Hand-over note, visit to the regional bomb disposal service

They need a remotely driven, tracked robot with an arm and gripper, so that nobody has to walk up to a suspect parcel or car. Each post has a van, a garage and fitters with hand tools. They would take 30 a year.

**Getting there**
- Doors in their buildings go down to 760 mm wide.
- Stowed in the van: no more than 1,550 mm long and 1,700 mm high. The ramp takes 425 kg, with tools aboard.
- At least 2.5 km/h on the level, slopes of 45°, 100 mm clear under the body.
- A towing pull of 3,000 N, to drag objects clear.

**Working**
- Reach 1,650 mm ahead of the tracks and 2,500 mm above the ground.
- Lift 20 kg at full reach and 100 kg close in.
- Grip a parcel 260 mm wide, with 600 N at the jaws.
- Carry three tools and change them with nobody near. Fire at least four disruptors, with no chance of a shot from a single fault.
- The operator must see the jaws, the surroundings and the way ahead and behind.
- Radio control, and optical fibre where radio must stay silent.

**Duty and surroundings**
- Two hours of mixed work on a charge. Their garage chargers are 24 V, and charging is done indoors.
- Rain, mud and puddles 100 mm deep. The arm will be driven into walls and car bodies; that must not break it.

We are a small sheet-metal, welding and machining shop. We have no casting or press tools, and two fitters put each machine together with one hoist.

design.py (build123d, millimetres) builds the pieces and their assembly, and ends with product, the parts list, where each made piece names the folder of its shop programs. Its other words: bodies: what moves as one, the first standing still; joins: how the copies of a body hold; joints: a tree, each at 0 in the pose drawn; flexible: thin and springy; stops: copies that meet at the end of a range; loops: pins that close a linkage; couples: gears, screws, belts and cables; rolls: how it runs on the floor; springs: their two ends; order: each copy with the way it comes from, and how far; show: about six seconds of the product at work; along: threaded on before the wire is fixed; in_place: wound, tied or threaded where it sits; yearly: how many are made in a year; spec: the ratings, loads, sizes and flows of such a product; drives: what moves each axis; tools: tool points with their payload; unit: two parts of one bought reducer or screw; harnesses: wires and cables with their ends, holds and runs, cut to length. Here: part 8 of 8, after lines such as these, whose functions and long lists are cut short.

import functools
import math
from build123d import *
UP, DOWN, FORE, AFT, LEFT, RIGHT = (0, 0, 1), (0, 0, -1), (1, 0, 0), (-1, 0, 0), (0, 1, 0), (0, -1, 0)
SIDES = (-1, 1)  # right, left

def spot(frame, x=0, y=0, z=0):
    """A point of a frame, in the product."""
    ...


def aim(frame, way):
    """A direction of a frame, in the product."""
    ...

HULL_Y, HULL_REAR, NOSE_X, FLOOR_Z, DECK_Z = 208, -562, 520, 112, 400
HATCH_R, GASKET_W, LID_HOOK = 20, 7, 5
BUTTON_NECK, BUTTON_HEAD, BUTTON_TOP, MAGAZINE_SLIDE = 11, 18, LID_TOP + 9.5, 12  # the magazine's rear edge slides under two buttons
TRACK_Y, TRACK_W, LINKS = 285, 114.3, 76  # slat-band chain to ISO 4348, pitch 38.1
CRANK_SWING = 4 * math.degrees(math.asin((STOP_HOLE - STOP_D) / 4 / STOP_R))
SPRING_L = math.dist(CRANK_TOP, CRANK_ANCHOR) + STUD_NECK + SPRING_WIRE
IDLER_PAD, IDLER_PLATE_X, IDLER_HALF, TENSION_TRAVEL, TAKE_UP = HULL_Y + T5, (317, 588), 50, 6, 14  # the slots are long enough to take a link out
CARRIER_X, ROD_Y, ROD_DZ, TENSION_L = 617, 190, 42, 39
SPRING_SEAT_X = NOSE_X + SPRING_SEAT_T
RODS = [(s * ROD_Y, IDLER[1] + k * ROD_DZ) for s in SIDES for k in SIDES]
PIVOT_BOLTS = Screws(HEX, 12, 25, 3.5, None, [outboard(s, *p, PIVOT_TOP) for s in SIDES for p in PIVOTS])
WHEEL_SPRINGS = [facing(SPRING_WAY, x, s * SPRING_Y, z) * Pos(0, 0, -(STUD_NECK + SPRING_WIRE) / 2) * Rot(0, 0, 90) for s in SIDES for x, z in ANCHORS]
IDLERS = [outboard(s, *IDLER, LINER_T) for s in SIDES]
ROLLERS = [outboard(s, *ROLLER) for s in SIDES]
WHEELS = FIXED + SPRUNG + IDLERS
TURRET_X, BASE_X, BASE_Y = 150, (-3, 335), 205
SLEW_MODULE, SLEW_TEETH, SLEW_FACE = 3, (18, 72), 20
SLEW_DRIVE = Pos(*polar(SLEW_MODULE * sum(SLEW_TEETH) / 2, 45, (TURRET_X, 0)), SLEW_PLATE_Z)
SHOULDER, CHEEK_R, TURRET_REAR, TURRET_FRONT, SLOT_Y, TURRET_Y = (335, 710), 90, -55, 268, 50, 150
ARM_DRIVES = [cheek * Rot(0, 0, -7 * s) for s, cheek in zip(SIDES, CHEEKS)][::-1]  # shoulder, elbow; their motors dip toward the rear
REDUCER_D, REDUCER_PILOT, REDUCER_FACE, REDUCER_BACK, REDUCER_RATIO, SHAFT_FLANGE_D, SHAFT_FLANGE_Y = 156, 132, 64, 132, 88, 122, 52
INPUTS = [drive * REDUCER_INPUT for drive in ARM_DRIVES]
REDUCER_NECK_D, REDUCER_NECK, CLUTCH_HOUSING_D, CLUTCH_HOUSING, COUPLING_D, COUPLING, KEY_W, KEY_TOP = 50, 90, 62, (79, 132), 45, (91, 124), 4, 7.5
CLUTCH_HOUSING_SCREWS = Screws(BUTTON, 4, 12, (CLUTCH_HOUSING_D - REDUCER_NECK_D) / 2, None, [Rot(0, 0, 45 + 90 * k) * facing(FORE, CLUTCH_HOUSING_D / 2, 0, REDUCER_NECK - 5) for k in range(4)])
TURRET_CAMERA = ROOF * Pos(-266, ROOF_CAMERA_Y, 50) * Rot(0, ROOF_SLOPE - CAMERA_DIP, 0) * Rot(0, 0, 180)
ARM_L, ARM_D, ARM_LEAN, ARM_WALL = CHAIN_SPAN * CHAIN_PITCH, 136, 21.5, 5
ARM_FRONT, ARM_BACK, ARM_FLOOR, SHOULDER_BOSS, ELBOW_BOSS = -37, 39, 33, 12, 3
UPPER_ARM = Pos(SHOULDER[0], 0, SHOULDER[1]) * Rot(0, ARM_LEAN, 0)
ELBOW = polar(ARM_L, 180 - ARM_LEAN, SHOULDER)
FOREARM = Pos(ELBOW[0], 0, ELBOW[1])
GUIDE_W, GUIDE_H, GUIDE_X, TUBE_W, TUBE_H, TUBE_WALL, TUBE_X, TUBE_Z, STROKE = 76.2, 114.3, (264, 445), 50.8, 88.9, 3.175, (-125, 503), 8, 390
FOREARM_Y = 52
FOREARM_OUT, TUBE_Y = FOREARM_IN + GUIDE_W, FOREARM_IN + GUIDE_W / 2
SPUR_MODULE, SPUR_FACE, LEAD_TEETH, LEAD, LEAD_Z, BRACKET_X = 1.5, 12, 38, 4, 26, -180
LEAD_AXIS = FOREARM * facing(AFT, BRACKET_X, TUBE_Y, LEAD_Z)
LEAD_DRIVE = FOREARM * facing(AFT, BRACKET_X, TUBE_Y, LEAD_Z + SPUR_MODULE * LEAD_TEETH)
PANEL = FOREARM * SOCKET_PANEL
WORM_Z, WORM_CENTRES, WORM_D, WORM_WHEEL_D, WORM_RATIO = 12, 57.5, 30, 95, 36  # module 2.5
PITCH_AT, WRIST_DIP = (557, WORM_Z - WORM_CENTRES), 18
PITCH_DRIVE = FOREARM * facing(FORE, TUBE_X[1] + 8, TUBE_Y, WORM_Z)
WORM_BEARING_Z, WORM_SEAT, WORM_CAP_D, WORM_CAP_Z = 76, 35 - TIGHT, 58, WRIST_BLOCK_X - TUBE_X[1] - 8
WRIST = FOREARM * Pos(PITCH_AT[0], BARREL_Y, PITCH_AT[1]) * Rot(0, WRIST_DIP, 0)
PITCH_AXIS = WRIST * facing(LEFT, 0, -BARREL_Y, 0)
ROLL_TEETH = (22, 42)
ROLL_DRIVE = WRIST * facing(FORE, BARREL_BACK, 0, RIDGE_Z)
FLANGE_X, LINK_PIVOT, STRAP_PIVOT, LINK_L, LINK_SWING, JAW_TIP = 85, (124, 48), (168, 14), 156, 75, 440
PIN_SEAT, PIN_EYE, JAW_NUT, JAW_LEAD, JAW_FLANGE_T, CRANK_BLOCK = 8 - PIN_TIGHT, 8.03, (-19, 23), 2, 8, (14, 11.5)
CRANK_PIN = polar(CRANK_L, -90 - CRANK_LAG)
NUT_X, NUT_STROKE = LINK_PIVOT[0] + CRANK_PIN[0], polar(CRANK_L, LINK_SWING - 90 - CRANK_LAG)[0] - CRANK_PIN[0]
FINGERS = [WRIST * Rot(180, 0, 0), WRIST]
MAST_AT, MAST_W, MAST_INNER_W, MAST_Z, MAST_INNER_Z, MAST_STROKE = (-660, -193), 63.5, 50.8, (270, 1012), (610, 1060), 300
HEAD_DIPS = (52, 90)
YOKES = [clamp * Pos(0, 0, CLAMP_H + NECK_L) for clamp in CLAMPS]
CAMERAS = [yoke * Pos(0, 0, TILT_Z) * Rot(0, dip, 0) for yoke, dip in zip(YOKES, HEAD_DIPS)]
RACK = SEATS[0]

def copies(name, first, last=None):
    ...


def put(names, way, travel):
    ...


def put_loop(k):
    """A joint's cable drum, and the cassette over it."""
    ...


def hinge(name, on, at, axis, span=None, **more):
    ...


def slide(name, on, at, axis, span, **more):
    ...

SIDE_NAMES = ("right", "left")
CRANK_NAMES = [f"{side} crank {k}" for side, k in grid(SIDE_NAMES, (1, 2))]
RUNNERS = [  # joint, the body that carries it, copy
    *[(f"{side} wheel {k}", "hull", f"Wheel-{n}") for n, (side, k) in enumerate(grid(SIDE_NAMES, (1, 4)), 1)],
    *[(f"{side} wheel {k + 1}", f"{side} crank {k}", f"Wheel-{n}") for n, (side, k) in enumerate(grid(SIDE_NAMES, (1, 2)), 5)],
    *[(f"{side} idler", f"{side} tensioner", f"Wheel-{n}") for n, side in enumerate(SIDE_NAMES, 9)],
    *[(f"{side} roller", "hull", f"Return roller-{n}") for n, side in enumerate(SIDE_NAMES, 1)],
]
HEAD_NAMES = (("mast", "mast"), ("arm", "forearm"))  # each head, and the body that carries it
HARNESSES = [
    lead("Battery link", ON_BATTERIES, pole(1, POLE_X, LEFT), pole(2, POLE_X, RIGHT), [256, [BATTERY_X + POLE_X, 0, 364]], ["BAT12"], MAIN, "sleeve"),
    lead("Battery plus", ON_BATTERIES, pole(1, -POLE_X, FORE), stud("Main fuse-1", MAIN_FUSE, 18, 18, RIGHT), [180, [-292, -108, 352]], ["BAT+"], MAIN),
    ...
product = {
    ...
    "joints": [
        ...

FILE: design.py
        *[slide(f"{name} tensioner", "hull", spot(frame, z=IDLER_PAD + 4), FORE, (-TENSION_TRAVEL, 0)) for name, frame in zip(SIDE_NAMES, IDLERS)],
        *[hinge(name, carrier, spot(frame, z=TRACK_Y), LEFT) for (name, carrier, _), frame in zip(RUNNERS, WHEELS + ROLLERS)],
        hinge("turret", "hull", (TURRET_X, 0, DECK_Z - 13), UP, (-205, 205), after={"shoulder": 45}),
        hinge("slew pinion", "hull", spot(SLEW_DRIVE, z=-20), UP),
        hinge("shoulder", "turret", (SHOULDER[0], REDUCER_FACE + 10, SHOULDER[1]), LEFT, (-85 + 90 - ARM_LEAN, 144 + 90 - ARM_LEAN), moves="upper arm"),  # -85 to 144 from upright
        hinge("elbow", "upper arm", (ELBOW[0], 20, ELBOW[1]), RIGHT, (0, 220), moves="forearm", after={"shoulder": 90 - ARM_LEAN}),  # 110 each way from its middle; it is stowed at the folded end
        hinge("chain shaft", "upper arm", (SHOULDER[0], ARM_FRONT, SHOULDER[1]), RIGHT),
        *[hinge(f"{name} rotor", "turret", spot(f, z=REDUCER_NECK - 20), aim(f, UP)) for name, f in zip(("shoulder", "elbow"), INPUTS)],
        slide("telescope", "forearm", spot(FOREARM, 370, TUBE_Y, TUBE_Z), FORE, (0, STROKE)),
        hinge("lead screw", "forearm", spot(LEAD_AXIS, z=-8), FORE),
        hinge("lead pinion", "forearm", spot(LEAD_DRIVE, z=-25), FORE),
        hinge("wrist pitch", "telescope", spot(PITCH_AXIS, z=FOREARM_Y + 14), RIGHT, (WRIST_DIP - 95, WRIST_DIP + 120), moves="wrist", after={"elbow": 45}),
        hinge("worm", "telescope", spot(PITCH_DRIVE, z=WORM_BEARING_Z + 8), FORE),
        hinge("wrist roll", "wrist", spot(WRIST, 53), aim(WRIST, FORE), moves="gripper"),
        hinge("roll pinion", "wrist", spot(ROLL_DRIVE, z=-10), aim(WRIST, FORE)),
        slide("jaws", "gripper", spot(WRIST, NUT_X), aim(WRIST, FORE), (0, NUT_STROKE), moves="jaw nut"),  # the nut's stroke opens the jaws by 300
        hinge("jaw spindle", "gripper", spot(WRIST, 75), aim(WRIST, FORE)),
        *[joint for side, f in zip(SIDE_NAMES, FINGERS) for joint in (
            hinge(f"{side} link", "gripper", spot(f, *LINK_PIVOT), aim(f, UP)),
            hinge(f"{side} strap", "gripper", spot(f, *STRAP_PIVOT), aim(f, UP)),
            hinge(f"{side} block", f"{side} link", spot(f, NUT_X, LINK_PIVOT[1] + CRANK_PIN[1]), aim(f, UP)),
            hinge(f"{side} jaw", f"{side} link", spot(f, LINK_PIVOT[0] + LINK_L, LINK_PIVOT[1]), aim(f, UP)))],
        slide("mast", "hull", (*MAST_AT, MAST_Z[1] - 50), UP, (0, MAST_STROKE)),
        *[hinge(f"{name} pan", on, spot(yoke, z=-15), UP, (-180, 180)) for (name, on), yoke in zip(HEAD_NAMES, YOKES)],
        *[hinge(f"{name} tilt", f"{name} pan", spot(camera), RIGHT, (dip - 90, dip + 90)) for (name, _), camera, dip in zip(HEAD_NAMES, CAMERAS, HEAD_DIPS)],
    ],
    "stops": [
        *[{"joint": name, "at": at, "between": [f"Bell crank-{k}", f"Stop pin-{k}"]} for k, name in enumerate(CRANK_NAMES, 1) for at in (0, CRANK_SWING)],
        *[{"joint": f"{name} tensioner", "at": -TENSION_TRAVEL, "between": [f"Guide nut-{k}", f"Idler plate-{k}"]} for k, name in enumerate(SIDE_NAMES, 1)],
        *[{"joint": f"{name} tensioner", "at": 0, "between": [f"Wheel-{8 + k}", f"Track chain-{k}"]} for k, name in enumerate(SIDE_NAMES, 1)],  # the taut chain; as it wears, the idler follows it by TAKE_UP
        {"joint": "telescope", "at": STROKE, "between": ["Lead nut-1", "Lead collar-2"]},
    ],
    "loops": [
        *[{"between": [f"{side} strap", f"{side} jaw"], "at": spot(f, STRAP_PIVOT[0] + LINK_L, STRAP_PIVOT[1]), "axis": aim(f, UP)} for side, f in zip(SIDE_NAMES, FINGERS)],
        *[{"between": ["jaw nut", f"{side} block"], "type": "slot", "at": spot(f, NUT_X, LINK_PIVOT[1] + CRANK_PIN[1] + s * 3), "axis": aim(f, UP), "along": aim(f, LEFT)} for side, f in zip(SIDE_NAMES, FINGERS) for s in SIDES],
    ],
    "couples": [
        *[{"follows": name, "drive": f"{side} track", "between": [copy, f"Sprocket-{k}"], "belt": f"Track chain-{k}"} for k, side in enumerate(SIDE_NAMES, 1) for name, _, copy in RUNNERS if name.startswith(side)],
        {"follows": "slew pinion", "drive": "turret", "ratio": -SLEW_TEETH[1] / SLEW_TEETH[0], "between": ["Slew pinion-1", "Slew gear-1"]},
        {"follows": "chain shaft", "drive": "elbow", "between": ["Drive sprocket-1", "Elbow sprocket-1"], "belt": "Elbow chain-1"},
        {"follows": "shoulder rotor", "drive": "shoulder", "ratio": REDUCER_RATIO, "between": ["Arm drive input-1", "Arm drive flange-1"], "unit": True},
        {"follows": "elbow rotor", "drive": "chain shaft", "ratio": REDUCER_RATIO, "between": ["Arm drive input-2", "Arm drive flange-2"], "unit": True},
        {"follows": "lead screw", "drive": "telescope", "ratio": -360 / LEAD, "between": ["Lead screw-1", "Lead nut-1"], "unit": True},
        {"follows": "lead pinion", "drive": "lead screw", "ratio": -1, "between": ["Lead pinion-1", "Lead gear-1"]},
        {"follows": "worm", "drive": "wrist pitch", "ratio": WORM_RATIO, "between": ["Worm-1", "Worm wheel-1"], "unit": True},
        {"follows": "roll pinion", "drive": "wrist roll", "ratio": -ROLL_TEETH[1] / ROLL_TEETH[0], "between": ["Roll pinion-1", "Roll gear-1"]},
        {"follows": "jaw spindle", "drive": "jaws", "ratio": -360 / JAW_LEAD, "between": ["Jaw spindle-1", "Jaw nut-1"]},
    ],
    "springs": [
        *[{"copy": f"Wheel spring-{k}", "from": ["hull", spot(f)], "to": [CRANK_NAMES[k - 1], spot(f, z=SPRING_L)]} for k, f in enumerate(WHEEL_SPRINGS, 1)],
        *[{"copy": f"Tension spring-{k}", "from": ["hull", [SPRING_SEAT_X, y, z]], "to": [f"{SIDE_NAMES[y > 0]} tensioner", [SPRING_SEAT_X + TENSION_L, y, z]]} for k, (y, z) in enumerate(RODS, 1)],
    ],
    "drives": [
        *[{"joint": f"{side} track", "by": [f"Track drive-{k}", f"Track drive flange-{k}"], "rated": 150, "peak": 300, "speed": 302, "brake": True} for k, side in enumerate(SIDE_NAMES, 1)],
        {"joint": "turret", "by": ["Slew drive-1", "Slew drive shaft-1"], "rated": 400, "peak": 520, "speed": 20, "brake": True},
        {"joint": "shoulder", "by": ["Shoulder motor-1", "Shoulder motor shaft-1"], "rated": 1200, "peak": 1560, "speed": 8, "brake": True},
        {"joint": "elbow", "by": ["Elbow motor-1", "Elbow motor shaft-1"], "rated": 650, "peak": 850, "speed": 11, "brake": True, "with": "shoulder"},
        {"joint": "telescope", "by": ["Lead drive-1", "Lead drive shaft-1"], "rated": 1200, "peak": 1560, "speed": 40, "brake": True},
        {"joint": "wrist pitch", "by": ["Pitch drive-1", "Pitch drive shaft-1"], "rated": 180, "peak": 234, "speed": 20, "brake": True},
        {"joint": "wrist roll", "by": ["Roll drive-1", "Roll drive shaft-1"], "rated": 40, "peak": 52, "speed": 90, "brake": True},
        {"joint": "jaws", "by": ["Jaw drive-1", "Jaw spindle-1"], "rated": 6000, "peak": 9000, "speed": 3},
        {"joint": "mast", "by": ["Mast cylinder-1", "Mast rod-1"], "rated": 300, "peak": 400, "speed": 20},
        *[{"joint": f"{name} {axis.lower()}", "by": [f"{axis} servo-{k}", f"{axis} output-{k}"], "rated": 3, "peak": 5, "speed": 45} for k, (name, _) in enumerate(HEAD_NAMES, 1) for axis in ("Pan", "Tilt")],
    ],
    "order": [
        put(["Belly-1"], UP, 120),
        put(["Mast pad-1"], FORE, 120),
        put(["Hull side-1"], RIGHT, 120),
        put(["Hull side-2"], LEFT, 120),
        put(["Nose-1"], FORE, 120),
        put(copies("Bulkhead", 1, 2), UP, 120),
        put(copies("Bearer", 1, 4), UP, 120),
        put(["Battery tray-1"], UP, 120),
        put(["Deck-1"], UP, 120),
        put(["Side rail-1"], RIGHT, 120),
        put(["Side rail-2"], LEFT, 120),
        put(["Drive pad-1"], RIGHT, 120),
        put(["Drive pad-2"], LEFT, 120),
        put(["Idler pad-1"], RIGHT, 120),
        put(["Idler pad-2"], LEFT, 120),
        put(["Roller boss-1"], RIGHT, 120),
        put(["Roller boss-2"], LEFT, 120),
        {"put": copies("Pivot boss", 1, 2), "path": [[0, 60, 0], [0, 0, 300]]},
        {"put": copies("Pivot boss", 3, 4), "path": [[0, -60, 0], [0, 0, 300]]},
        put(copies("Spring seat", 1, 2), FORE, 120),
        put(["Towing eye-1"], FORE, 120),
        put(copies("Hull vent", 1, 2), AFT, 17),
        put(copies("Vent nut", 1, 2), FORE, 40),
        put(["Track drive-1", "Track drive flange-1"], RIGHT, 120),
        put(["Track drive-2", "Track drive flange-2"], LEFT, 120),
        put(copies("Drive screw", 1, 8), RIGHT, 22),
        put(copies("Drive screw", 9, 16), LEFT, 22),
        {"group": "sprocket 1", "steps": [
            put(["Sprocket-1"], RIGHT, 120),
            put(["Sprocket hub-1"], RIGHT, 120),
            put(copies("Sprocket bolt", 1, 3), RIGHT, 82),
            put(copies("Sprocket washer", 1, 3), LEFT, 120),
            put(copies("Sprocket nut", 1, 3), LEFT, 120),
        ]},
        put(["@sprocket 1"], RIGHT, 120),
        {"group": "sprocket 2", "steps": [
            put(["Sprocket-2"], LEFT, 120),
            put(["Sprocket hub-2"], LEFT, 120),
            put(copies("Sprocket bolt", 4, 6), LEFT, 82),
            put(copies("Sprocket washer", 4, 6), RIGHT, 120),
            put(copies("Sprocket nut", 4, 6), RIGHT, 120),
        ]},
        put(["@sprocket 2"], LEFT, 120),
        put(copies("Hub screw", 1, 12), RIGHT, 18),
        put(copies("Hub screw", 13, 24), LEFT, 18),
        put(copies("Fixed arm", 1, 2), RIGHT, 120),
        put(copies("Fixed arm", 3, 4), LEFT, 120),
        put(copies("Fixed arm screw", 1, 4), RIGHT, 32),
        put(copies("Fixed arm screw", 5, 8), LEFT, 32),
        put(copies("Stop pin", 1, 2), RIGHT, 120),
        put(copies("Stop pin", 3, 4), LEFT, 120),
        *[step for k, f in enumerate(PIVOT_BOLTS.places, 1) for step in (
            put([f"Crank bush-{k}"], aim(f, UP), 120),
            put([f"Crank seal-{k}"], aim(f, UP), 120),
            {"group": f"crank {k}", "steps": [
                put([f"Bell crank-{k}"], UP, 120),
                put([f"Crank pivot-{k}"], aim(f, DOWN), 120),
                put([f"Pivot washer-{k}"], aim(f, UP), 120),
                put([f"Pivot bolt-{k}"], aim(f, UP), 27),
                put([f"Crank shim-{k}"], aim(f, DOWN), 120),
            ]},
            put([f"@crank {k}"], aim(f, UP), 120),
            put([f"Pivot circlip-{k}"], aim(f, DOWN), 20))],
        put(copies("Anchor stud", 1, 2), RIGHT, 120),
        put(copies("Anchor stud", 3, 4), LEFT, 120),
        put(copies("Crank stud", 1, 2), RIGHT, 120),
        put(copies("Crank stud", 3, 4), LEFT, 120),
        put(copies("Wheel spring", 1, 2), RIGHT, 120),
        put(copies("Wheel spring", 3, 4), LEFT, 120),
        put([*copies("Stud washer", 1, 2), *copies("Stud washer", 5, 6)], RIGHT, 120),
        put([*copies("Stud washer", 3, 4), *copies("Stud washer", 7, 8)], LEFT, 120),
        put(copies("Anchor screw", 1, 2), RIGHT, 57),
        put(copies("Anchor screw", 3, 4), LEFT, 57),
        put(copies("Crank screw", 1, 2), RIGHT, 42),
        put(copies("Crank screw", 3, 4), LEFT, 42),
        put(["Guide nut-1"], RIGHT, 120),
        put(["Guide nut-2"], LEFT, 120),
        put(["Guide liner-1"], RIGHT, 120),
        put(["Guide liner-3"], LEFT, 120),
        put(["Idler plate-1"], RIGHT, 120),
        put(["Idler plate-2"], LEFT, 120),
        put(copies("Idler plate screw", 1, 10), RIGHT, 22),
        put(copies("Idler plate screw", 11, 20), LEFT, 22),
        put(["Guide liner-2"], RIGHT, 120),
        put(["Guide liner-4"], LEFT, 120),
        put(["Idler carrier-1"], RIGHT, 120),
        put(["Idler carrier-2"], LEFT, 120),
        put(["Guide screw-1"], RIGHT, 22),
        put(["Guide screw-2"], LEFT, 22),
        put(copies("Tension spring", 1, 2), LEFT, 120),
        put(copies("Tension spring", 3, 4), RIGHT, 120),
        put(copies("Tension washer", 1, 2), LEFT, 120),
        put(copies("Tension washer", 3, 4), RIGHT, 120),
        put(copies("Tension nut", 1, 2), LEFT, 120),
        put(copies("Tension nut", 3, 4), RIGHT, 120),
        put(copies("Tension bolt", 1, 4), FORE, 92),
        put([*copies("Axle", 1, 2), *copies("Axle", 5, 6), "Axle-9", "Axle-11"], RIGHT, 120),
        put([*copies("Axle", 3, 4), *copies("Axle", 7, 8), "Axle-10", "Axle-12"], LEFT, 120),
        put([*copies("Wheel bearing inner", 1, 2), *copies("Wheel bearing inner", 5, 6), "Wheel bearing inner-9", *copies("Wheel bearing outer", 1, 2), *copies("Wheel bearing outer", 5, 6), "Wheel bearing outer-9"], RIGHT, 120),
        put([*copies("Wheel bearing inner", 3, 4), *copies("Wheel bearing inner", 7, 8), "Wheel bearing inner-10", *copies("Wheel bearing outer", 3, 4), *copies("Wheel bearing outer", 7, 8), "Wheel bearing outer-10"], LEFT, 120),
        put([*copies("Wheel", 1, 2), *copies("Wheel", 5, 6), "Wheel-9"], RIGHT, 120),
        put([*copies("Wheel", 3, 4), *copies("Wheel", 7, 8), "Wheel-10"], LEFT, 120),
        put([*copies("Wheel bearing inner", 11, 12), *copies("Wheel bearing inner", 15, 16), "Wheel bearing inner-19", *copies("Wheel bearing outer", 11, 12), *copies("Wheel bearing outer", 15, 16), "Wheel bearing outer-19"], RIGHT, 120),
        put([*copies("Wheel bearing inner", 13, 14), *copies("Wheel bearing inner", 17, 18), "Wheel bearing inner-20", *copies("Wheel bearing outer", 13, 14), *copies("Wheel bearing outer", 17, 18), "Wheel bearing outer-20"], LEFT, 120),
        put(["Roller bearing inner-1", "Roller bearing outer-1"], RIGHT, 120),
        put(["Roller bearing inner-2", "Roller bearing outer-2"], LEFT, 120),
        put(["Return roller-1"], RIGHT, 120),
        put(["Return roller-2"], LEFT, 120),
        put(["Roller bearing inner-3", "Roller bearing outer-3"], RIGHT, 120),
        put(["Roller bearing inner-4", "Roller bearing outer-4"], LEFT, 120),
        put([*copies("Washer M12", 1, 2), *copies("Washer M12", 5, 6), "Washer M12-9", "Washer M12-11"], RIGHT, 120),
        put([*copies("Washer M12", 3, 4), *copies("Washer M12", 7, 8), "Washer M12-10", "Washer M12-12"], LEFT, 120),
        put([*copies("Axle screw", 1, 2), *copies("Axle screw", 5, 6), "Axle screw-9"], RIGHT, 102),
        put([*copies("Axle screw", 3, 4), *copies("Axle screw", 7, 8), "Axle screw-10"], LEFT, 102),
        put(["Idler screw-1"], RIGHT, 112),
        put(["Idler screw-2"], LEFT, 112),
        put([*copies("Wheel cap", 1, 2), *copies("Wheel cap", 5, 6), "Wheel cap-9"], RIGHT, 120),
        put([*copies("Wheel cap", 3, 4), *copies("Wheel cap", 7, 8), "Wheel cap-10"], LEFT, 120),
        put(["Roller cap-1"], RIGHT, 120),
        put(["Roller cap-2"], LEFT, 120),
        {"put": copies("Track chain", 1, 2), "in_place": "wound"},
        put(copies("Cleat", 1, 76), RIGHT, 120),
        put(copies("Cleat", 77, 152), LEFT, 120),
        put(copies("Tie mount", 1, 4), LEFT, 40),
        put(copies("Tie mount", 5, 12), RIGHT, 40),
        put(["Tie mount-13"], FORE, 40),
        put(["Isolator-1"], AFT, 45),
        put(["Large panel nut-1"], FORE, 40),
        put(["Stop button-1"], AFT, 45),
        put(["Large panel nut-2"], FORE, 40),
        put(["Charging socket-1"], AFT, 29),
        put(["Large panel nut-3"], FORE, 24),
        put(["Rear camera-1"], AFT, 45),
        put(["Large panel nut-4"], FORE, 40),
        put(["Mast socket-1"], AFT, 18),
        put(["Mast socket nut-1"], FORE, 40),
        {"group": "electronics", "steps": [
            put(["Electronics tray-1"], UP, 120),
            put(copies("Hull amplifier", 1, 2), UP, 120),
            put(copies("Cap screw M4x8", 1, 8), UP, 10),
            put(["Contactor-1"], UP, 120),
            put(["Fuse box-1"], UP, 120),
            put(copies("Cap screw M4x8", 17, 20), UP, 10),
            put(copies("Control spacer", 1, 4), UP, 120),
            put(["Control board-1"], UP, 120),
            put(copies("Control board screw", 1, 4), UP, 14),
            put(["Tie mount-14"], UP, 40),
        ]},
        put(["@electronics"], UP, 300),
        put(copies("Button screw M6x14", 1, 4), UP, 16),
        {"put": copies("Cushion", 1, 2), "path": [[20, 0, 0], [0, 0, 320]]},
        {"put": copies("Cushion", 3, 4), "path": [[-20, 0, 0], [0, 0, 320]]},
        {"put": ["Cushion-5"], "path": [[0, 20, 0], [0, 0, 320]]},

        {"put": ["Cushion-6"], "path": [[0, -20, 0], [0, 0, 320]]},
        put(["Battery-1"], UP, 120),
        put(["Battery-2"], UP, 120),
        put(copies("Battery rod", 1, 2), UP, 120),
        put(["Battery strap-1"], UP, 120),
        put(copies("Nut M8", 1, 2), UP, 120),
        put(["Main fuse-1"], UP, 120),
        put(["Charge fuse-1"], UP, 120),
        put(copies("Cap screw M4x8", 21, 24), UP, 10),
        {"group": "slewing unit", "steps": [
            put(["Base plate-1"], UP, 120),
            put(["Dowel pin 8x30-7", "Flange dowel-3"], DOWN, 40),
            put(["Slewing ring outer-1", "Slewing ring inner-1"], DOWN, 120),
            put(copies("Ring screw", 1, 12), DOWN, 42),
            {"group": "slew clutch", "steps": [
                put(["Slew pressure ring-1"], UP, 120),
                put(["Slew lining-1"], UP, 120),
                put(["Slew gear-1"], UP, 120),
                put(["Slew lining-2"], UP, 120),
                put(["Slew magnet ring-1"], DOWN, 25),
            ]},
            put(["@slew clutch"], DOWN, 120),
            put(copies("Slew clutch spring", 1, 8), DOWN, 120),
            put(copies("Slew clutch screw", 1, 8), DOWN, 52),
            {"group": "slew drive", "steps": [
                put(["Slew plate-1"], UP, 120),
                put(copies("Slew post", 1, 3), UP, 120),
                put(copies("Cap screw M8x25", 25, 27), DOWN, 27),
                put(["Slew drive-1", "Slew drive shaft-1"], DOWN, 120),
                put(copies("Countersunk screw M8x20", 1, 4), UP, 22),
                put(["Slew pinion-1"], UP, 120),
                put(["Slew pinion screw-1"], (0.57358, 0.81915, 0), 12),
                put(["Slew read head-1"], UP, 12),
                put(copies("Cap screw M3x10", 1, 2), UP, 16),
            ]},
            put(["@slew drive"], DOWN, 120),
            put(copies("Post screw", 1, 3), UP, 37),
        ]},
        put(["@slewing unit"], UP, 220),
        put(copies("Base screw", 1, 12), UP, 32),
        put(["Front gasket-1"], UP, 120),
        put(copies("Front lid washer", 1, 4), UP, 120),
        {"group": "front lid", "steps": [
            put(["Front lid-1"], UP, 120),
            put(copies("Lid bar", 2, 3), DOWN, 120),
        ]},
        {"put": ["@front lid"], "path": [[-LID_HOOK - 1, 0, 0], [0, 0, 80]]},
        put(copies("Corner block", 1, 2), UP, 120),
        put(copies("Block screw", 1, 4), UP, 42),
        put(["Battery gasket-1"], UP, 120),
        put(copies("Battery lid washer", 1, 8), UP, 120),
        {"group": "battery lid", "steps": [
            put(["Battery lid-1"], UP, 120),
            put(["Lid bar-1"], DOWN, 120),
        ]},
        {"put": ["@battery lid"], "path": [[-LID_HOOK - 1, 0, 0], [0, 0, 80]]},
        {"group": "slew spacer", "steps": [
            put(["Slew spacer-1"], UP, 120),
            put(["Slew seal-1"], UP, 120),
        ]},
        put(["@slew spacer"], UP, 120),
        {"group": "turret", "steps": [
            put(["Turntable-1"], UP, 120),
            put(["Turret front-1"], UP, 120),
            put(["Right wall-1"], UP, 120),
            put(["Left wall-1"], UP, 120),
            put(["Turret back-1"], AFT, 120),
            put(["Turret bar-1"], UP, 250),
            put(["Right rim-1"], RIGHT, 120),
            put(["Left rim-1"], LEFT, 120),
        ]},
        put(["@turret"], UP, 120),
        put(["Turntable screw-1"], UP, 52),
        put(["Turntable screw-2"], UP, 52),
        put(["Turntable screw-3"], UP, 52),
        put(["Turntable screw-4"], UP, 52),
        put(["Turntable screw-5"], UP, 52),
        put(["Turntable screw-6"], UP, 52),
        put(["Turntable screw-7"], UP, 52),
        put(["Turntable screw-8"], UP, 52),
        put(copies("Tie mount", 15, 16), LEFT, 40),
        put(["Tie mount-17"], RIGHT, 40),
        put(["Arm amplifier-1"], LEFT, 120),
        put(copies("Cap screw M4x8", 9, 12), LEFT, 10),
        put(["Front camera-1"], FORE, 45),
        put(["Front camera nut-1"], AFT, 40),
        {"group": "rear box", "steps": [
            put(["Rear box-1"], UP, 120),
            put(["Rear box end-1"], AFT, 120),
            put(["Loop foot-1"], LEFT, 24),
            put(["Conduit nut-1"], RIGHT, 19),
            put(["Fibre socket-1"], RIGHT, 17),
            put(["Small panel nut-2"], LEFT, 12),
            put(["Tether socket-1"], LEFT, 17),
            put(["Small panel nut-1"], RIGHT, 12),
        ]},
        put(["@rear box"], AFT, 120),
        put(copies("Cap screw M5x20", 1, 4), FORE, 22),
        put(["Loop head-1"], (-0.86603, 0, 0.5), 24),
        put(["Conduit nut-2"], (0.86603, 0, -0.5), 19),
        put(["Roof plug-1"], (-0.08716, 0, 0.9962), 30),
        put(["Small panel nut-3"], (0.08716, 0, -0.9962), 12),
        put(["Saddle-1"], UP, 200),
        put(copies("Button screw M4x10", 1, 4), UP, 12),
        put(["Shoulder read head-1"], RIGHT, 12),
        put(copies("Cap screw M3x10", 7, 8), RIGHT, 16),
        {"group": "upper arm", "steps": [
            put(["Upper arm-1"], UP, 120),
            put(copies("Chain strip", 1, 2), RIGHT, 120),
            put(["Outer elbow bearing inner-1", "Outer elbow bearing outer-1"], LEFT, 120),
            put(["Elbow read head-1"], LEFT, 12),
            put(copies("Cap screw M3x10", 3, 4), LEFT, 16),
            put(copies("Tie mount", 18, 23), RIGHT, 40),
            put(["Arm conduit-1"], aim(UPPER_ARM, UP), 120),
            put(copies("Conduit clip", 1, 6), aim(UPPER_ARM, UP), 120),
            put(copies("Clip screw", 1, 6), aim(UPPER_ARM, UP), 8),
            {"group": "forearm", "steps": [
                put(["Forearm wall-1"], UP, 120),
                put(["Lead bracket-1"], LEFT, 120),
                put(copies("Forearm post", 1, 6), LEFT, 120),
                put(copies("Board pad", 1, 4), LEFT, 120),
                put(["Guide tube-1"], LEFT, 120),
                put(["Forearm keel-1"], LEFT, 120),
                put(["Forearm roof-1"], LEFT, 120),
                put(["Roof lug-1"], LEFT, 120),
                put(["Post clip-1"], LEFT, 20),
                put(["Tie mount-24"], LEFT, 40),
                put(["Elbow shaft-1"], RIGHT, 120),
                put(copies("Elbow dowel", 1, 4), RIGHT, 30),
                put(copies("Countersunk screw M8x20", 5, 12), RIGHT, 22),
                put(["Elbow magnet ring-1"], RIGHT, 25),
                put(copies("Axis board spacer", 1, 4) + copies("Axis board spacer", 9, 12), LEFT, 120),
                put(["Forearm board-1", "Firing board-1"], LEFT, 120),
                put(copies("Cap screw M3x10", 13, 16) + copies("Cap screw M3x10", 21, 24), LEFT, 12),
                *[put([name], LEFT, 80) for name in copies("Tie mount", 25, 27)],
                *put_loop(2),
                put(["Arming switch-1"], AFT, 31),
                put(["Arming switch nut-1"], FORE, 26),
                {"put": ["Slide pad-1"], "path": [[0, 0, -6], [160, 0, 0]]},
                {"put": ["Slide pad-2"], "path": [[0, 0, 6], [160, 0, 0]]},
                {"put": ["Slide pad-3"], "path": [[0, -6, 0], [160, 0, 0]]},
                {"put": ["Slide pad-4"], "path": [[0, 6, 0], [160, 0, 0]]},
                {"put": ["Slide pad-5"], "path": [[0, 0, -6], [160, 0, 0]]},
                {"put": ["Slide pad-6"], "path": [[0, 0, 6], [160, 0, 0]]},
                {"put": ["Slide pad-7"], "path": [[0, -6, 0], [160, 0, 0]]},
                {"put": ["Slide pad-8"], "path": [[0, 6, 0], [160, 0, 0]]},
                put(["Wiper-1"], FORE, 120),
                put(["Tool rail-1"], UP, 120),
                put(copies("Tool rail screw", 1, 2), UP, 14),
                {"put": ["Lead drive-1", "Lead drive shaft-1"], "path": [[46, 0, 0], [0, 90, 0]]},
                put(copies("Lead drive screw", 1, 4), AFT, 27),
                put(["Lead bearing inner-1", "Lead bearing outer-1"], AFT, 20),
                put(copies("Button screw M5x8", 1, 2), AFT, 10),
                put(["Lead read head-1"], AFT, 12),
                put(copies("Cap screw M3x10", 5, 6), AFT, 16),
                {"group": "telescope", "steps": [
                    put(["Telescope tube-1"], UP, 120),
                    put(["Wrist block-1"], FORE, 120),
                    put(["Button screw M3x6-11"], RIGHT, 8),
                    put(["Block grommet-1"], FORE, 20),
                    put(["Worm needle bearing-1"], FORE, 120),
                    put(["Pitch drive-1", "Pitch drive shaft-1"], AFT, 650),
                    put(copies("Pitch drive screw", 1, 4), FORE, 27),
                    {"group": "lead screw", "steps": [
                        put(["Tube plug-1"], UP, 120),
                        put(["Tube grommet-1"], AFT, 120),
                        put(["Lead nut-1", "Lead screw-1"], AFT, 460),
                        put(copies("Cap screw M5x20", 5, 8), AFT, 22),
                        put(["Lead collar-2"], FORE, 20),
                        put(["Collar pin-3"], LEFT, 30),
                    ]},
                    put(["@lead screw"], AFT, 460),
                    put(["Plug screw-1"], RIGHT, 14),
                    put(["Plug screw-2"], LEFT, 14),
                    put(["Plug screw-3"], DOWN, 14),
                ]},
                put(["@telescope"], FORE, 680),
                put(["Lead collar-1"], AFT, 42),
                put(["Collar pin-1"], LEFT, 30),
                put(["Lead magnet ring-1"], AFT, 25),
                *[{"put": [name], "path": [[-29, 0, 0], [0, 90, 0]]} for name in ("Lead lining-1", "Lead gear-1", "Lead lining-2", "Washer M12-13", "Lead clutch spring-1")],
                put(["Clutch nut-1"], AFT, 12),
                put(["Lead pinion-1"], AFT, 26),
                put(["Lead pinion screw-1"], LEFT, 10),
                {"group": "socket panel", "steps": [
                    put(["Socket panel-1"], UP, 120),
                    put(copies("Trigger socket", 1, 5), aim(PANEL, UP), 15),
                    put(copies("Trigger socket nut", 1, 5), aim(PANEL, DOWN), 10),
                    put(["Tool socket-1"], aim(PANEL, UP), 17),
                    put(["Large panel nut-5"], aim(PANEL, DOWN), 12),
                ]},
                put(["@socket panel"], aim(PANEL, UP), 120),
                put(copies("Button screw M3x6", 1, 4), aim(PANEL, UP), 8),
                put(["Tool knob-1"], UP, 120),
            ]},
            put(["@forearm"], LEFT, 120),
            put(["Inner elbow bearing inner-1", "Inner elbow bearing outer-1"], RIGHT, 120),
            put(["Elbow sprocket-1"], RIGHT, 120),
            put(["Elbow locknut-1"], RIGHT, 120),
            put(["Drive sprocket-1"], RIGHT, 120),
            put(["Chain tensioner-1"], RIGHT, 120),
            put(copies("Tensioner washer", 1, 3), RIGHT, 120),
            put(copies("Cap screw M6x20", 1, 3), RIGHT, 22),
            {"put": ["Elbow chain-1"], "in_place": "wound"},
            {"group": "arm cover", "steps": [
                put(["Arm cover-1"], UP, 120),
                put(["Arm bush-1"], RIGHT, 120),
            ]},
            put(["@arm cover"], RIGHT, 120),
            put(copies("Countersunk screw M4x12", 1, 24), RIGHT, 14),
            put(["Sprocket circlip-1"], RIGHT, 120),
            put(["Shoulder magnet ring-1"], LEFT, 25),
        ]},
        put(["@upper arm"], UP, 200),
        *[step for k, (name, shaft, drive, axis) in enumerate(zip(("Shoulder", "Elbow"), ("Shoulder", "Chain"), ARM_DRIVES, INPUTS)) for step in (
            {"group": f"{name.lower()} drive", "steps": [
                put([f"Arm drive{part}-{k + 1}" for part in ("", " flange", " input")], UP, 120),
                put([f"{shaft} shaft-1"], aim(drive, DOWN), 120),
                put([f"Flange dowel-{k + 1}"], aim(drive, DOWN), 30),
                put(copies("Cap screw M8x25", 12 * k + 1, 12 * k + 12), aim(drive, DOWN), 27),
                put([f"{name} clutch-1"], aim(axis, UP), 60),
                {"group": f"{name.lower()} motor", "steps": [
                    put([f"Clutch housing-{k + 1}"], UP, 120),
                    put([f"{name} motor-1", f"{name} motor shaft-1"], aim(axis, UP), 60),
                    put(copies("Arm motor screw", 4 * k + 1, 4 * k + 4), aim(axis, DOWN), 70),
                ]},
                put([f"@{name.lower()} motor"], aim(axis, UP), 60),
                *[put([f"Button screw M4x12-{4 * k + n}"], aim(axis * p, UP), 14) for n, p in enumerate(CLUTCH_HOUSING_SCREWS.places, 1)],
            ]},
            put(copies("Arm drive dowel", 6 * k + 1, 6 * k + 6), aim(drive, UP), 30),
            put([f"@{name.lower()} drive"], aim(drive, UP), 150),
            put(copies("Arm drive screw", 10 * k + 1, 10 * k + 10), aim(drive, UP), 82))],
        *put_loop(1),
        put(["Outer pitch bearing inner-1", "Outer pitch bearing outer-1"], RIGHT, 20),
        put(["Pitch spacer-1"], LEFT, 120),
        put(["Inner pitch bearing inner-1", "Inner pitch bearing outer-1"], LEFT, 120),
        put(["Pitch read head-1"], RIGHT, 12),
        put(copies("Cap screw M3x10", 9, 10), RIGHT, 16),
        {"group": "wrist", "steps": [
            put(["Wrist barrel-1"], UP, 120),
            put(["Front roll bearing inner-1", "Front roll bearing outer-1"], aim(WRIST, FORE), 120),
            put(["Rear roll bearing inner-1", "Rear roll bearing outer-1"], aim(WRIST, AFT), 120),
            put(["Roll read head-1"], aim(WRIST, AFT), 12),
            put(copies("Cap screw M3x10", 11, 12), aim(WRIST, AFT), 16),
            put(["Barrel grommet-1"], aim(WRIST, AFT), 120),
            {"group": "spindle", "steps": [
                put(["Roll spindle-1"], UP, 120),
                put(["Roll seal-1"], aim(WRIST, AFT), 140),
                put(["Spindle grommet-1"], aim(WRIST, UP), 10),
                put(["Jaw drive-1", "Jaw spindle-1"], aim(WRIST, FORE), 120),
                put(copies("Jaw drive screw", 1, 4), aim(WRIST, FORE), 14),
            ]},
            put(["@spindle"], aim(WRIST, FORE), 160),
            {"group": "roll gear", "steps": [
                put(["Roll gear-1"], UP, 120),
                put(["Rotor bush-1"], aim(WRIST, AFT), 12),
                put(["Roll magnet ring-1"], aim(WRIST, FORE), 25),
            ]},
            put(["@roll gear"], aim(WRIST, AFT), 120),
            put(copies("Roll gear screw", 1, 6), aim(WRIST, AFT), 22),
            {"group": "roll drive", "steps": [
                put(["Motor plate-1"], UP, 120),
                put(["Slip ring-1", "Slip ring rotor-1"], aim(WRIST, AFT), 120),
                put(copies("Slip ring screw", 1, 3), aim(WRIST, AFT), 8),
                put(copies("Axis board spacer", 5, 8), aim(WRIST, UP), 120),
                {"put": ["Wrist board-1"], "path": [[0.464, 0.0, 1.427], [-123.638, 0, 40.173]]},
                put(copies("Cap screw M3x10", 17, 20), aim(WRIST, UP), 12),
                put(["Roll drive-1", "Roll drive shaft-1"], aim(WRIST, AFT), 120),
                put(copies("Countersunk screw M4x12", 25, 28), aim(WRIST, FORE), 14),
                put(["Roll collar-1"], aim(WRIST, FORE), 45),
                put(["Collar pin-2"], LEFT, 30),
                put(["Roll cone-1"], aim(WRIST, FORE), 45),
                put(["Roll pinion-1"], aim(WRIST, FORE), 45),
                put(["Roll cone-2"], aim(WRIST, FORE), 45),
                put(["Roll clutch spring-1"], aim(WRIST, FORE), 45),
                put(["Roll clutch nut-1"], aim(WRIST, FORE), 12),
            ]},
            put(["@roll drive"], aim(WRIST, AFT), 120),
            put(copies("Motor plate screw", 1, 4), aim(WRIST, AFT), 16),
            put(["Pitch shaft-1"], LEFT, 120),
            put(copies("Countersunk screw M6x20", 1, 6), LEFT, 22),
            put(["Pitch magnet ring-1"], LEFT, 25),
            put(["Jaw nut-1"], aim(WRIST, FORE), 120),
            put(["Upper cheek-1"], aim(WRIST, UP), 120),
            put(copies("Cap screw M6x20", 4, 5), aim(WRIST, FORE), 50),
            put(["Gripper camera housing-1"], aim(WRIST, UP), 120),
            put(["Gripper camera-1"], aim(WRIST, FORE), 120),
            put(["Camera gland-1"], aim(WRIST, AFT), 18),
            put(copies("Gripper camera screw", 1, 2), aim(WRIST, DOWN), 16),
            *[step for k, f in enumerate(FINGERS, 1) for step in (
                {"group": f"finger {k}", "steps": [
                    put([f"Jaw-{k}"], UP, 120),
                    put(copies("Jaw pad", 5 * k - 4, 5 * k), aim(f, RIGHT), 40),
                    put([f"Jaw link-{k}"], aim(f, AFT), 120),
                    put([f"Jaw strap-{2 * k - 1}"], aim(f, DOWN), 60),
                    put([f"Strap spacer-{k}"], aim(f, UP), 60),
                    put([f"Jaw strap-{2 * k}"], aim(f, UP), 60),
                    put(copies("Dowel pin 8x30", 2 * k - 1, 2 * k), aim(f, UP), 60),
                    put([f"Crank block-{k}"], aim(f, RIGHT), 40),
                    put([f"Dowel pin 8x30-{k + 4}"], aim(f, UP), 60),
                ]},
                put([f"@finger {k}"], aim(f, LEFT), 120))],
            put(copies("Strap pin", 1, 2), aim(WRIST, DOWN), 60),
            put(["Lower cheek-1"], aim(WRIST, DOWN), 120),
            put(copies("Cap screw M6x20", 6, 7), aim(WRIST, FORE), 50),
            put(copies("Cheek pin", 1, 2) + copies("Strap pin", 3, 4), aim(WRIST, DOWN), 60),
        ]},
        put(["@wrist"], RIGHT, 90),
        put(["Pitch clutch plate-1"], LEFT, 120),
        put(["Worm wheel-1"], LEFT, 120),
        {"group": "worm", "steps": [
            put(["Worm-1"], FORE, 120),
            put(["Worm bearing inner-1", "Worm bearing outer-1"], FORE, 120),
            put(["Worm locknut-1"], FORE, 120),
        ]},
        put(["@worm"], FORE, 120),
        put(["Pitch clutch plate-2"], LEFT, 120),
        put(["Pitch clutch spring-1"], LEFT, 120),
        put(["Pitch locknut-1"], LEFT, 120),
        *put_loop(3),
        {"group": "barrel cover", "steps": [
            put(["Barrel cover-1"], UP, 120),
            put(["Barrel end-1"], aim(WRIST, AFT), 120),
        ]},
        put(["@barrel cover"], aim(WRIST, AFT), 150),
        put(["Button screw M3x6-5"], (0.17382, 0.8268, 0.53497), 8),
        put(["Button screw M3x6-6"], (-0.21851, 0.70711, -0.6725), 8),
        put(["Button screw M3x6-7"], (0.17382, -0.8268, 0.53497), 8),
        put(["Button screw M3x6-8"], (-0.21851, -0.70711, -0.6725), 8),
        put(["Worm cap-1"], FORE, 120),
        put(copies("Countersunk screw M4x12", 29, 32), FORE, 14),
        put(["Wrist cover-1"], LEFT, 120),
        put(copies("Button screw M4x10", 5, 8), LEFT, 12),
        {"group": "turret camera", "steps": [
            put(["Camera bracket-1"], UP, 120),
            put(["Turret camera housing-1"], aim(TURRET_CAMERA, UP), 120),
            put(["Turret camera-1"], aim(TURRET_CAMERA, FORE), 120),
            put(["Camera gland-2"], aim(TURRET_CAMERA, AFT), 18),
            put(copies("Turret camera screw", 1, 2), aim(TURRET_CAMERA, DOWN), 10),
        ]},
        put(["@turret camera"], UP, 120),
        put(copies("Camera foot screw", 1, 2), (-0.08716, 0, 0.9962), 14),
        put(["Left cover-1"], LEFT, 120),
        {"group": "right cover", "steps": [
            put(["Right cover-1"], UP, 120),
            put(["Side box-1"], RIGHT, 120),
            put(copies("Button screw M5x8", 3, 8), LEFT, 10),
            put(["Fibre port-1"], AFT, 17),
            put(["Small panel nut-4"], FORE, 12),
            put(["Radio-1"], RIGHT, 120),
            put(copies("Cap screw M4x8", 13, 16), RIGHT, 10),
            put(["Data aerial socket-1", "Data aerial-1"], UP, 19),
            put(["Small panel nut-5"], DOWN, 14),
            {"group": "aerial guard", "steps": [
                put(["Guard strap-1"], UP, 120),
                put(["Guard ring-1"], RIGHT, 120),
                put(["Video aerial socket-1", "Video aerial-1"], UP, 51),
                put(["Small panel nut-6"], DOWN, 46),
            ]},
            put(["@aerial guard"], RIGHT, 120),
            put(copies("Guard screw", 1, 2), RIGHT, 18),
            put(copies("Nut M8", 3, 4), LEFT, 120),
            put(["Aerial grommet-1"], FORE, 10),
        ]},
        put(["@right cover"], RIGHT, 120),
        put(copies("Cheek screw", 1, 9), RIGHT, 14),
        put(copies("Cheek screw", 10, 18), LEFT, 14),
        {"group": "box lid", "steps": [
            put(["Side box lid-1"], UP, 120),
            put(["Loudspeaker-1"], LEFT, 120),
            put(copies("Speaker screw", 1, 4), RIGHT, 10),
        ]},
        put(["@box lid"], RIGHT, 120),
        put(copies("Button screw M4x10", 9, 14), RIGHT, 12),
        put(["Head foot-1"], UP, 120),
        {"group": "mast", "steps": [
            put(["Mast tube-1"], UP, 120),
            put(["Mast collar-1"], DOWN, 140),
            put(["Mast web-1"], FORE, 120),
            put(["Mast plate-1"], FORE, 120),
            put(["Lower chain bracket-1"], AFT, 120),
            put(["Mast bush-1"], UP, 120),
            put(["Mast grommet-1"], LEFT, 10),
            {"group": "inner mast", "steps": [
                put(["Inner mast-1"], UP, 120),
                put(["Mast cap-1"], UP, 120),
                put(["Upper chain bracket-1"], AFT, 120),
            ]},
            put(["@inner mast"], UP, 420),
            {"group": "mast drive", "steps": [
                put(["Mast foot-1"], UP, 120),
                put(["Mast cylinder-1", "Mast rod-1"], UP, 120),
                put(["Mast base screw-1"], DOWN, 82),
            ]},
            put(["@mast drive"], DOWN, 800),
            put(copies("Button screw M6x14", 5, 8), RIGHT, 16),
            put(["Countersunk screw M6x20-7"], UP, 22),
            put(["Cable chain-1", "Cable chain run-1"], AFT, 120),
            put(copies("Button screw M4x12", 9, 10), AFT, 14),
            put(copies("Tie mount", 28, 30), LEFT, 40),
        ]},
        put(["@mast"], AFT, 120),
        put(copies("Cap screw M8x25", 28, 31), AFT, 27),
        put(copies("Head clamp", 1, 2), UP, 120),
        put(copies("Mast clamp screw", 1, 4), UP, 27),
        put(copies("Head foot screw", 1, 4), UP, 57),
        {"group": "head 1", "steps": [
            put(["Head neck-1"], UP, 120),
            put(["Neck grommet-1"], DOWN, 120),
            put(["Pan servo-1", "Pan output-1"], UP, 120),
            put(copies("Servo screw", 1, 4), UP, 10),
            put(["Yoke base-1"], UP, 120),
            put(copies("Servo output screw", 1, 4), UP, 14),
            put(["Yoke lid-1"], UP, 120),
            put(copies("Yoke lid screw", 1, 4), UP, 10),
            put(["Yoke plate-1"], LEFT, 120),
            put(["Yoke plate-2"], RIGHT, 120),
            put(copies("Countersunk screw M4x12", 33, 36), LEFT, 14),
            put(copies("Countersunk screw M4x12", 37, 40), RIGHT, 14),
            {"group": "camera 1", "steps": [
                put(["Camera barrel-1"], UP, 120),
                put(["Lamp pod-1"], (0.74508, 0.32557, 0.58212), 120),
                put(["Lamp pod-2"], (0.74508, -0.32557, 0.58212), 120),
                put(copies("Lamp", 1, 2), aim(CAMERAS[0], FORE), 120),
                put(["Camera window-1"], aim(CAMERAS[0], AFT), 150),
                put(["Zoom camera-1"], aim(CAMERAS[0], AFT), 150),
                put(["Tie mount-33"], aim(CAMERAS[0], AFT), 110),
                put(["Tilt servo-1", "Tilt output-1"], LEFT, 120),
                put(copies("Servo screw", 9, 12), LEFT, 10),
            ]},
            put(["@camera 1"], UP, 120),
            put(["Tie mount-31"], LEFT, 40),
            put(copies("Servo output screw", 9, 12), LEFT, 14),
            put(["Trunnion-1"], RIGHT, 120),
            put(["Camera cap-1"], aim(CAMERAS[0], AFT), 120),
            put(copies("Camera set screw", 1, 2), aim(CAMERAS[0], DOWN), 14),
            put(["Yoke shell-1"], LEFT, 120),
            put(["Yoke shell-2"], RIGHT, 120),
            put([*copies("Yoke shell screw", 1, 3), *copies("Yoke shell screw", 10, 12)], AFT, 10),
            put(copies("Yoke shell screw", 4, 9), FORE, 10),
            put(copies("Yoke shell screw", 25, 26), UP, 10),
            put(["Button screw M3x6-9"], RIGHT, 8),
        ]},
        put(["@head 1"], UP, 120),
        {"group": "head 2", "steps": [
            put(["Head neck-2"], UP, 120),
            put(["Neck grommet-2"], DOWN, 120),
            put(["Pan servo-2", "Pan output-2"], UP, 120),
            put(copies("Servo screw", 5, 8), UP, 10),
            put(["Yoke base-2"], UP, 120),
            put(copies("Servo output screw", 5, 8), UP, 14),
            put(["Yoke lid-2"], UP, 120),
            put(copies("Yoke lid screw", 5, 8), UP, 10),
            put(["Yoke plate-3"], LEFT, 120),
            put(["Yoke plate-4"], RIGHT, 120),
            put(copies("Countersunk screw M4x12", 41, 44), LEFT, 14),
            put(copies("Countersunk screw M4x12", 45, 48), RIGHT, 14),
            {"group": "camera 2", "steps": [
                put(["Camera barrel-2"], UP, 120),
                put(["Lamp pod-3"], (0.94552, 0.32557, 0), 120),
                put(["Lamp pod-4"], (0.94552, -0.32557, 0), 120),
                put(copies("Lamp", 3, 4), DOWN, 120),
                put(["Camera window-2"], UP, 150),
                put(["Zoom camera-2"], UP, 150),
                put(["Tie mount-34"], UP, 110),
                put(["Tilt servo-2", "Tilt output-2"], LEFT, 120),
                put(copies("Servo screw", 13, 16), LEFT, 10),
            ]},
            put(["@camera 2"], UP, 120),
            put(["Tie mount-32"], LEFT, 40),
            put(copies("Servo output screw", 13, 16), LEFT, 14),
            put(["Trunnion-2"], RIGHT, 120),
            put(["Camera cap-2"], UP, 120),
            put(copies("Camera set screw", 3, 4), AFT, 14),
            put(["Yoke shell-3"], LEFT, 120),
            put(["Yoke shell-4"], RIGHT, 120),
            put([*copies("Yoke shell screw", 13, 15), *copies("Yoke shell screw", 22, 24)], AFT, 10),
            put(copies("Yoke shell screw", 16, 21), FORE, 10),
            put(copies("Yoke shell screw", 27, 28), UP, 10),
            put(["Button screw M3x6-10"], RIGHT, 8),
        ]},
        put(["@head 2"], UP, 120),
        put(copies("Head knob", 1, 2), FORE, 32),
        put(["Mast plug-1"], RIGHT, 120),
        put(["Forearm cover-1"], LEFT, 120),
        put(copies("Button screw M4x10", 15, 22), LEFT, 12),
        {"group": "magazine", "steps": [
            put(["Magazine base-1"], UP, 120),
            put(["Magazine sill-1"], UP, 120),
            put(["Magazine end-1"], RIGHT, 120),
            put(["Magazine end-2"], LEFT, 120),
            put(["Sill end-1"], RIGHT, 120),
            put(["Sill end-2"], LEFT, 120),
            put(["Magazine lug-1"], RIGHT, 120),
            put(["Magazine lug-2"], LEFT, 120),
            put(["Magazine hood-1"], UP, 240),
            put(copies("Seat arm", 1, 3), AFT, 120),
            put(copies("Button screw M6x14", 9, 14), UP, 16),
            put(copies("Seat ring", 1, 6), aim(RACK, UP), 120),
            put(copies("Seat pin", 1, 6), RIGHT, 20),
            put(copies("Seat plunger", 1, 6), LEFT, 20),
        ]},
        put(copies("Battery lid screw", 1, 4), UP, 18),
        put(copies("Magazine button", 1, 2), UP, 40),
        put(copies("Magazine screw", 1, 2), UP, 27),
        put(copies("Lock block", 1, 2), UP, 120),
        put(copies("Lock screw", 1, 2), UP, 60),
        {"put": ["@magazine"], "path": [[MAGAZINE_SLIDE, 0, 0], [0, 0, 60]]},
        put(copies("Lock knob", 1, 2), FORE, 62),
        put(["Power tool-1"], aim(RACK, UP), 120),
        put(["Tool plug-1"], UP, 120),
        put(["Window breaker-1"], aim(RACK, UP), 45),
        {"group": "hook tool", "steps": [
            put(["Blade shank-1"], UP, 120),
            put(["Hook blade-1"], aim(RACK, UP), 120),
        ]},
        put(["@hook tool"], aim(RACK, UP), 120),
    ],
    # It climbs 45 degrees with the arm laid forward, and then rears only at 52. Stowed, it rears at about 45 and is rated for 35.
    "rolls": {"along": [1, 0, 0], "wheels": [[f"{side} track", f"Sprocket-{k}"] for k, side in enumerate(SIDE_NAMES, 1)]},
    "tools": [{"on": "Upper cheek-1", "at": spot(WRIST, JAW_TIP - 60), "payload_kg": 20}],
    "spec": {"grams": 375000, "size": [None, 685, None], "volts": 24, "loads": [{"on": "Towing eye-1", "newtons": 3000, "way": FORE}]},
    "show": [
        {"move": {"roll": 300, "mast tilt": 40, "arm tilt": 70}, "seconds": 1},
        {"move": {"shoulder": 130, "elbow": 90, "wrist pitch": 5, "jaws": NUT_STROKE}, "seconds": 1.5},
        {"move": {"telescope": STROKE, "wrist pitch": -25, "arm tilt": 80}, "seconds": 0.8},
        {"move": {"jaws": 8}, "seconds": 0.5},
        {"move": {"shoulder": 85, "elbow": 95, "wrist pitch": 10, "wrist roll": 180, "turret": -60, "mast pan": -50, "arm pan": 15}, "seconds": 1.5},
        {"move": {"telescope": 0, "turret": 0, "mast pan": 0, "arm pan": 0, "shoulder": 40, "elbow": 40, "roll": 0}, "seconds": 1.2},
    ],
    "harnesses": HARNESSES,
}
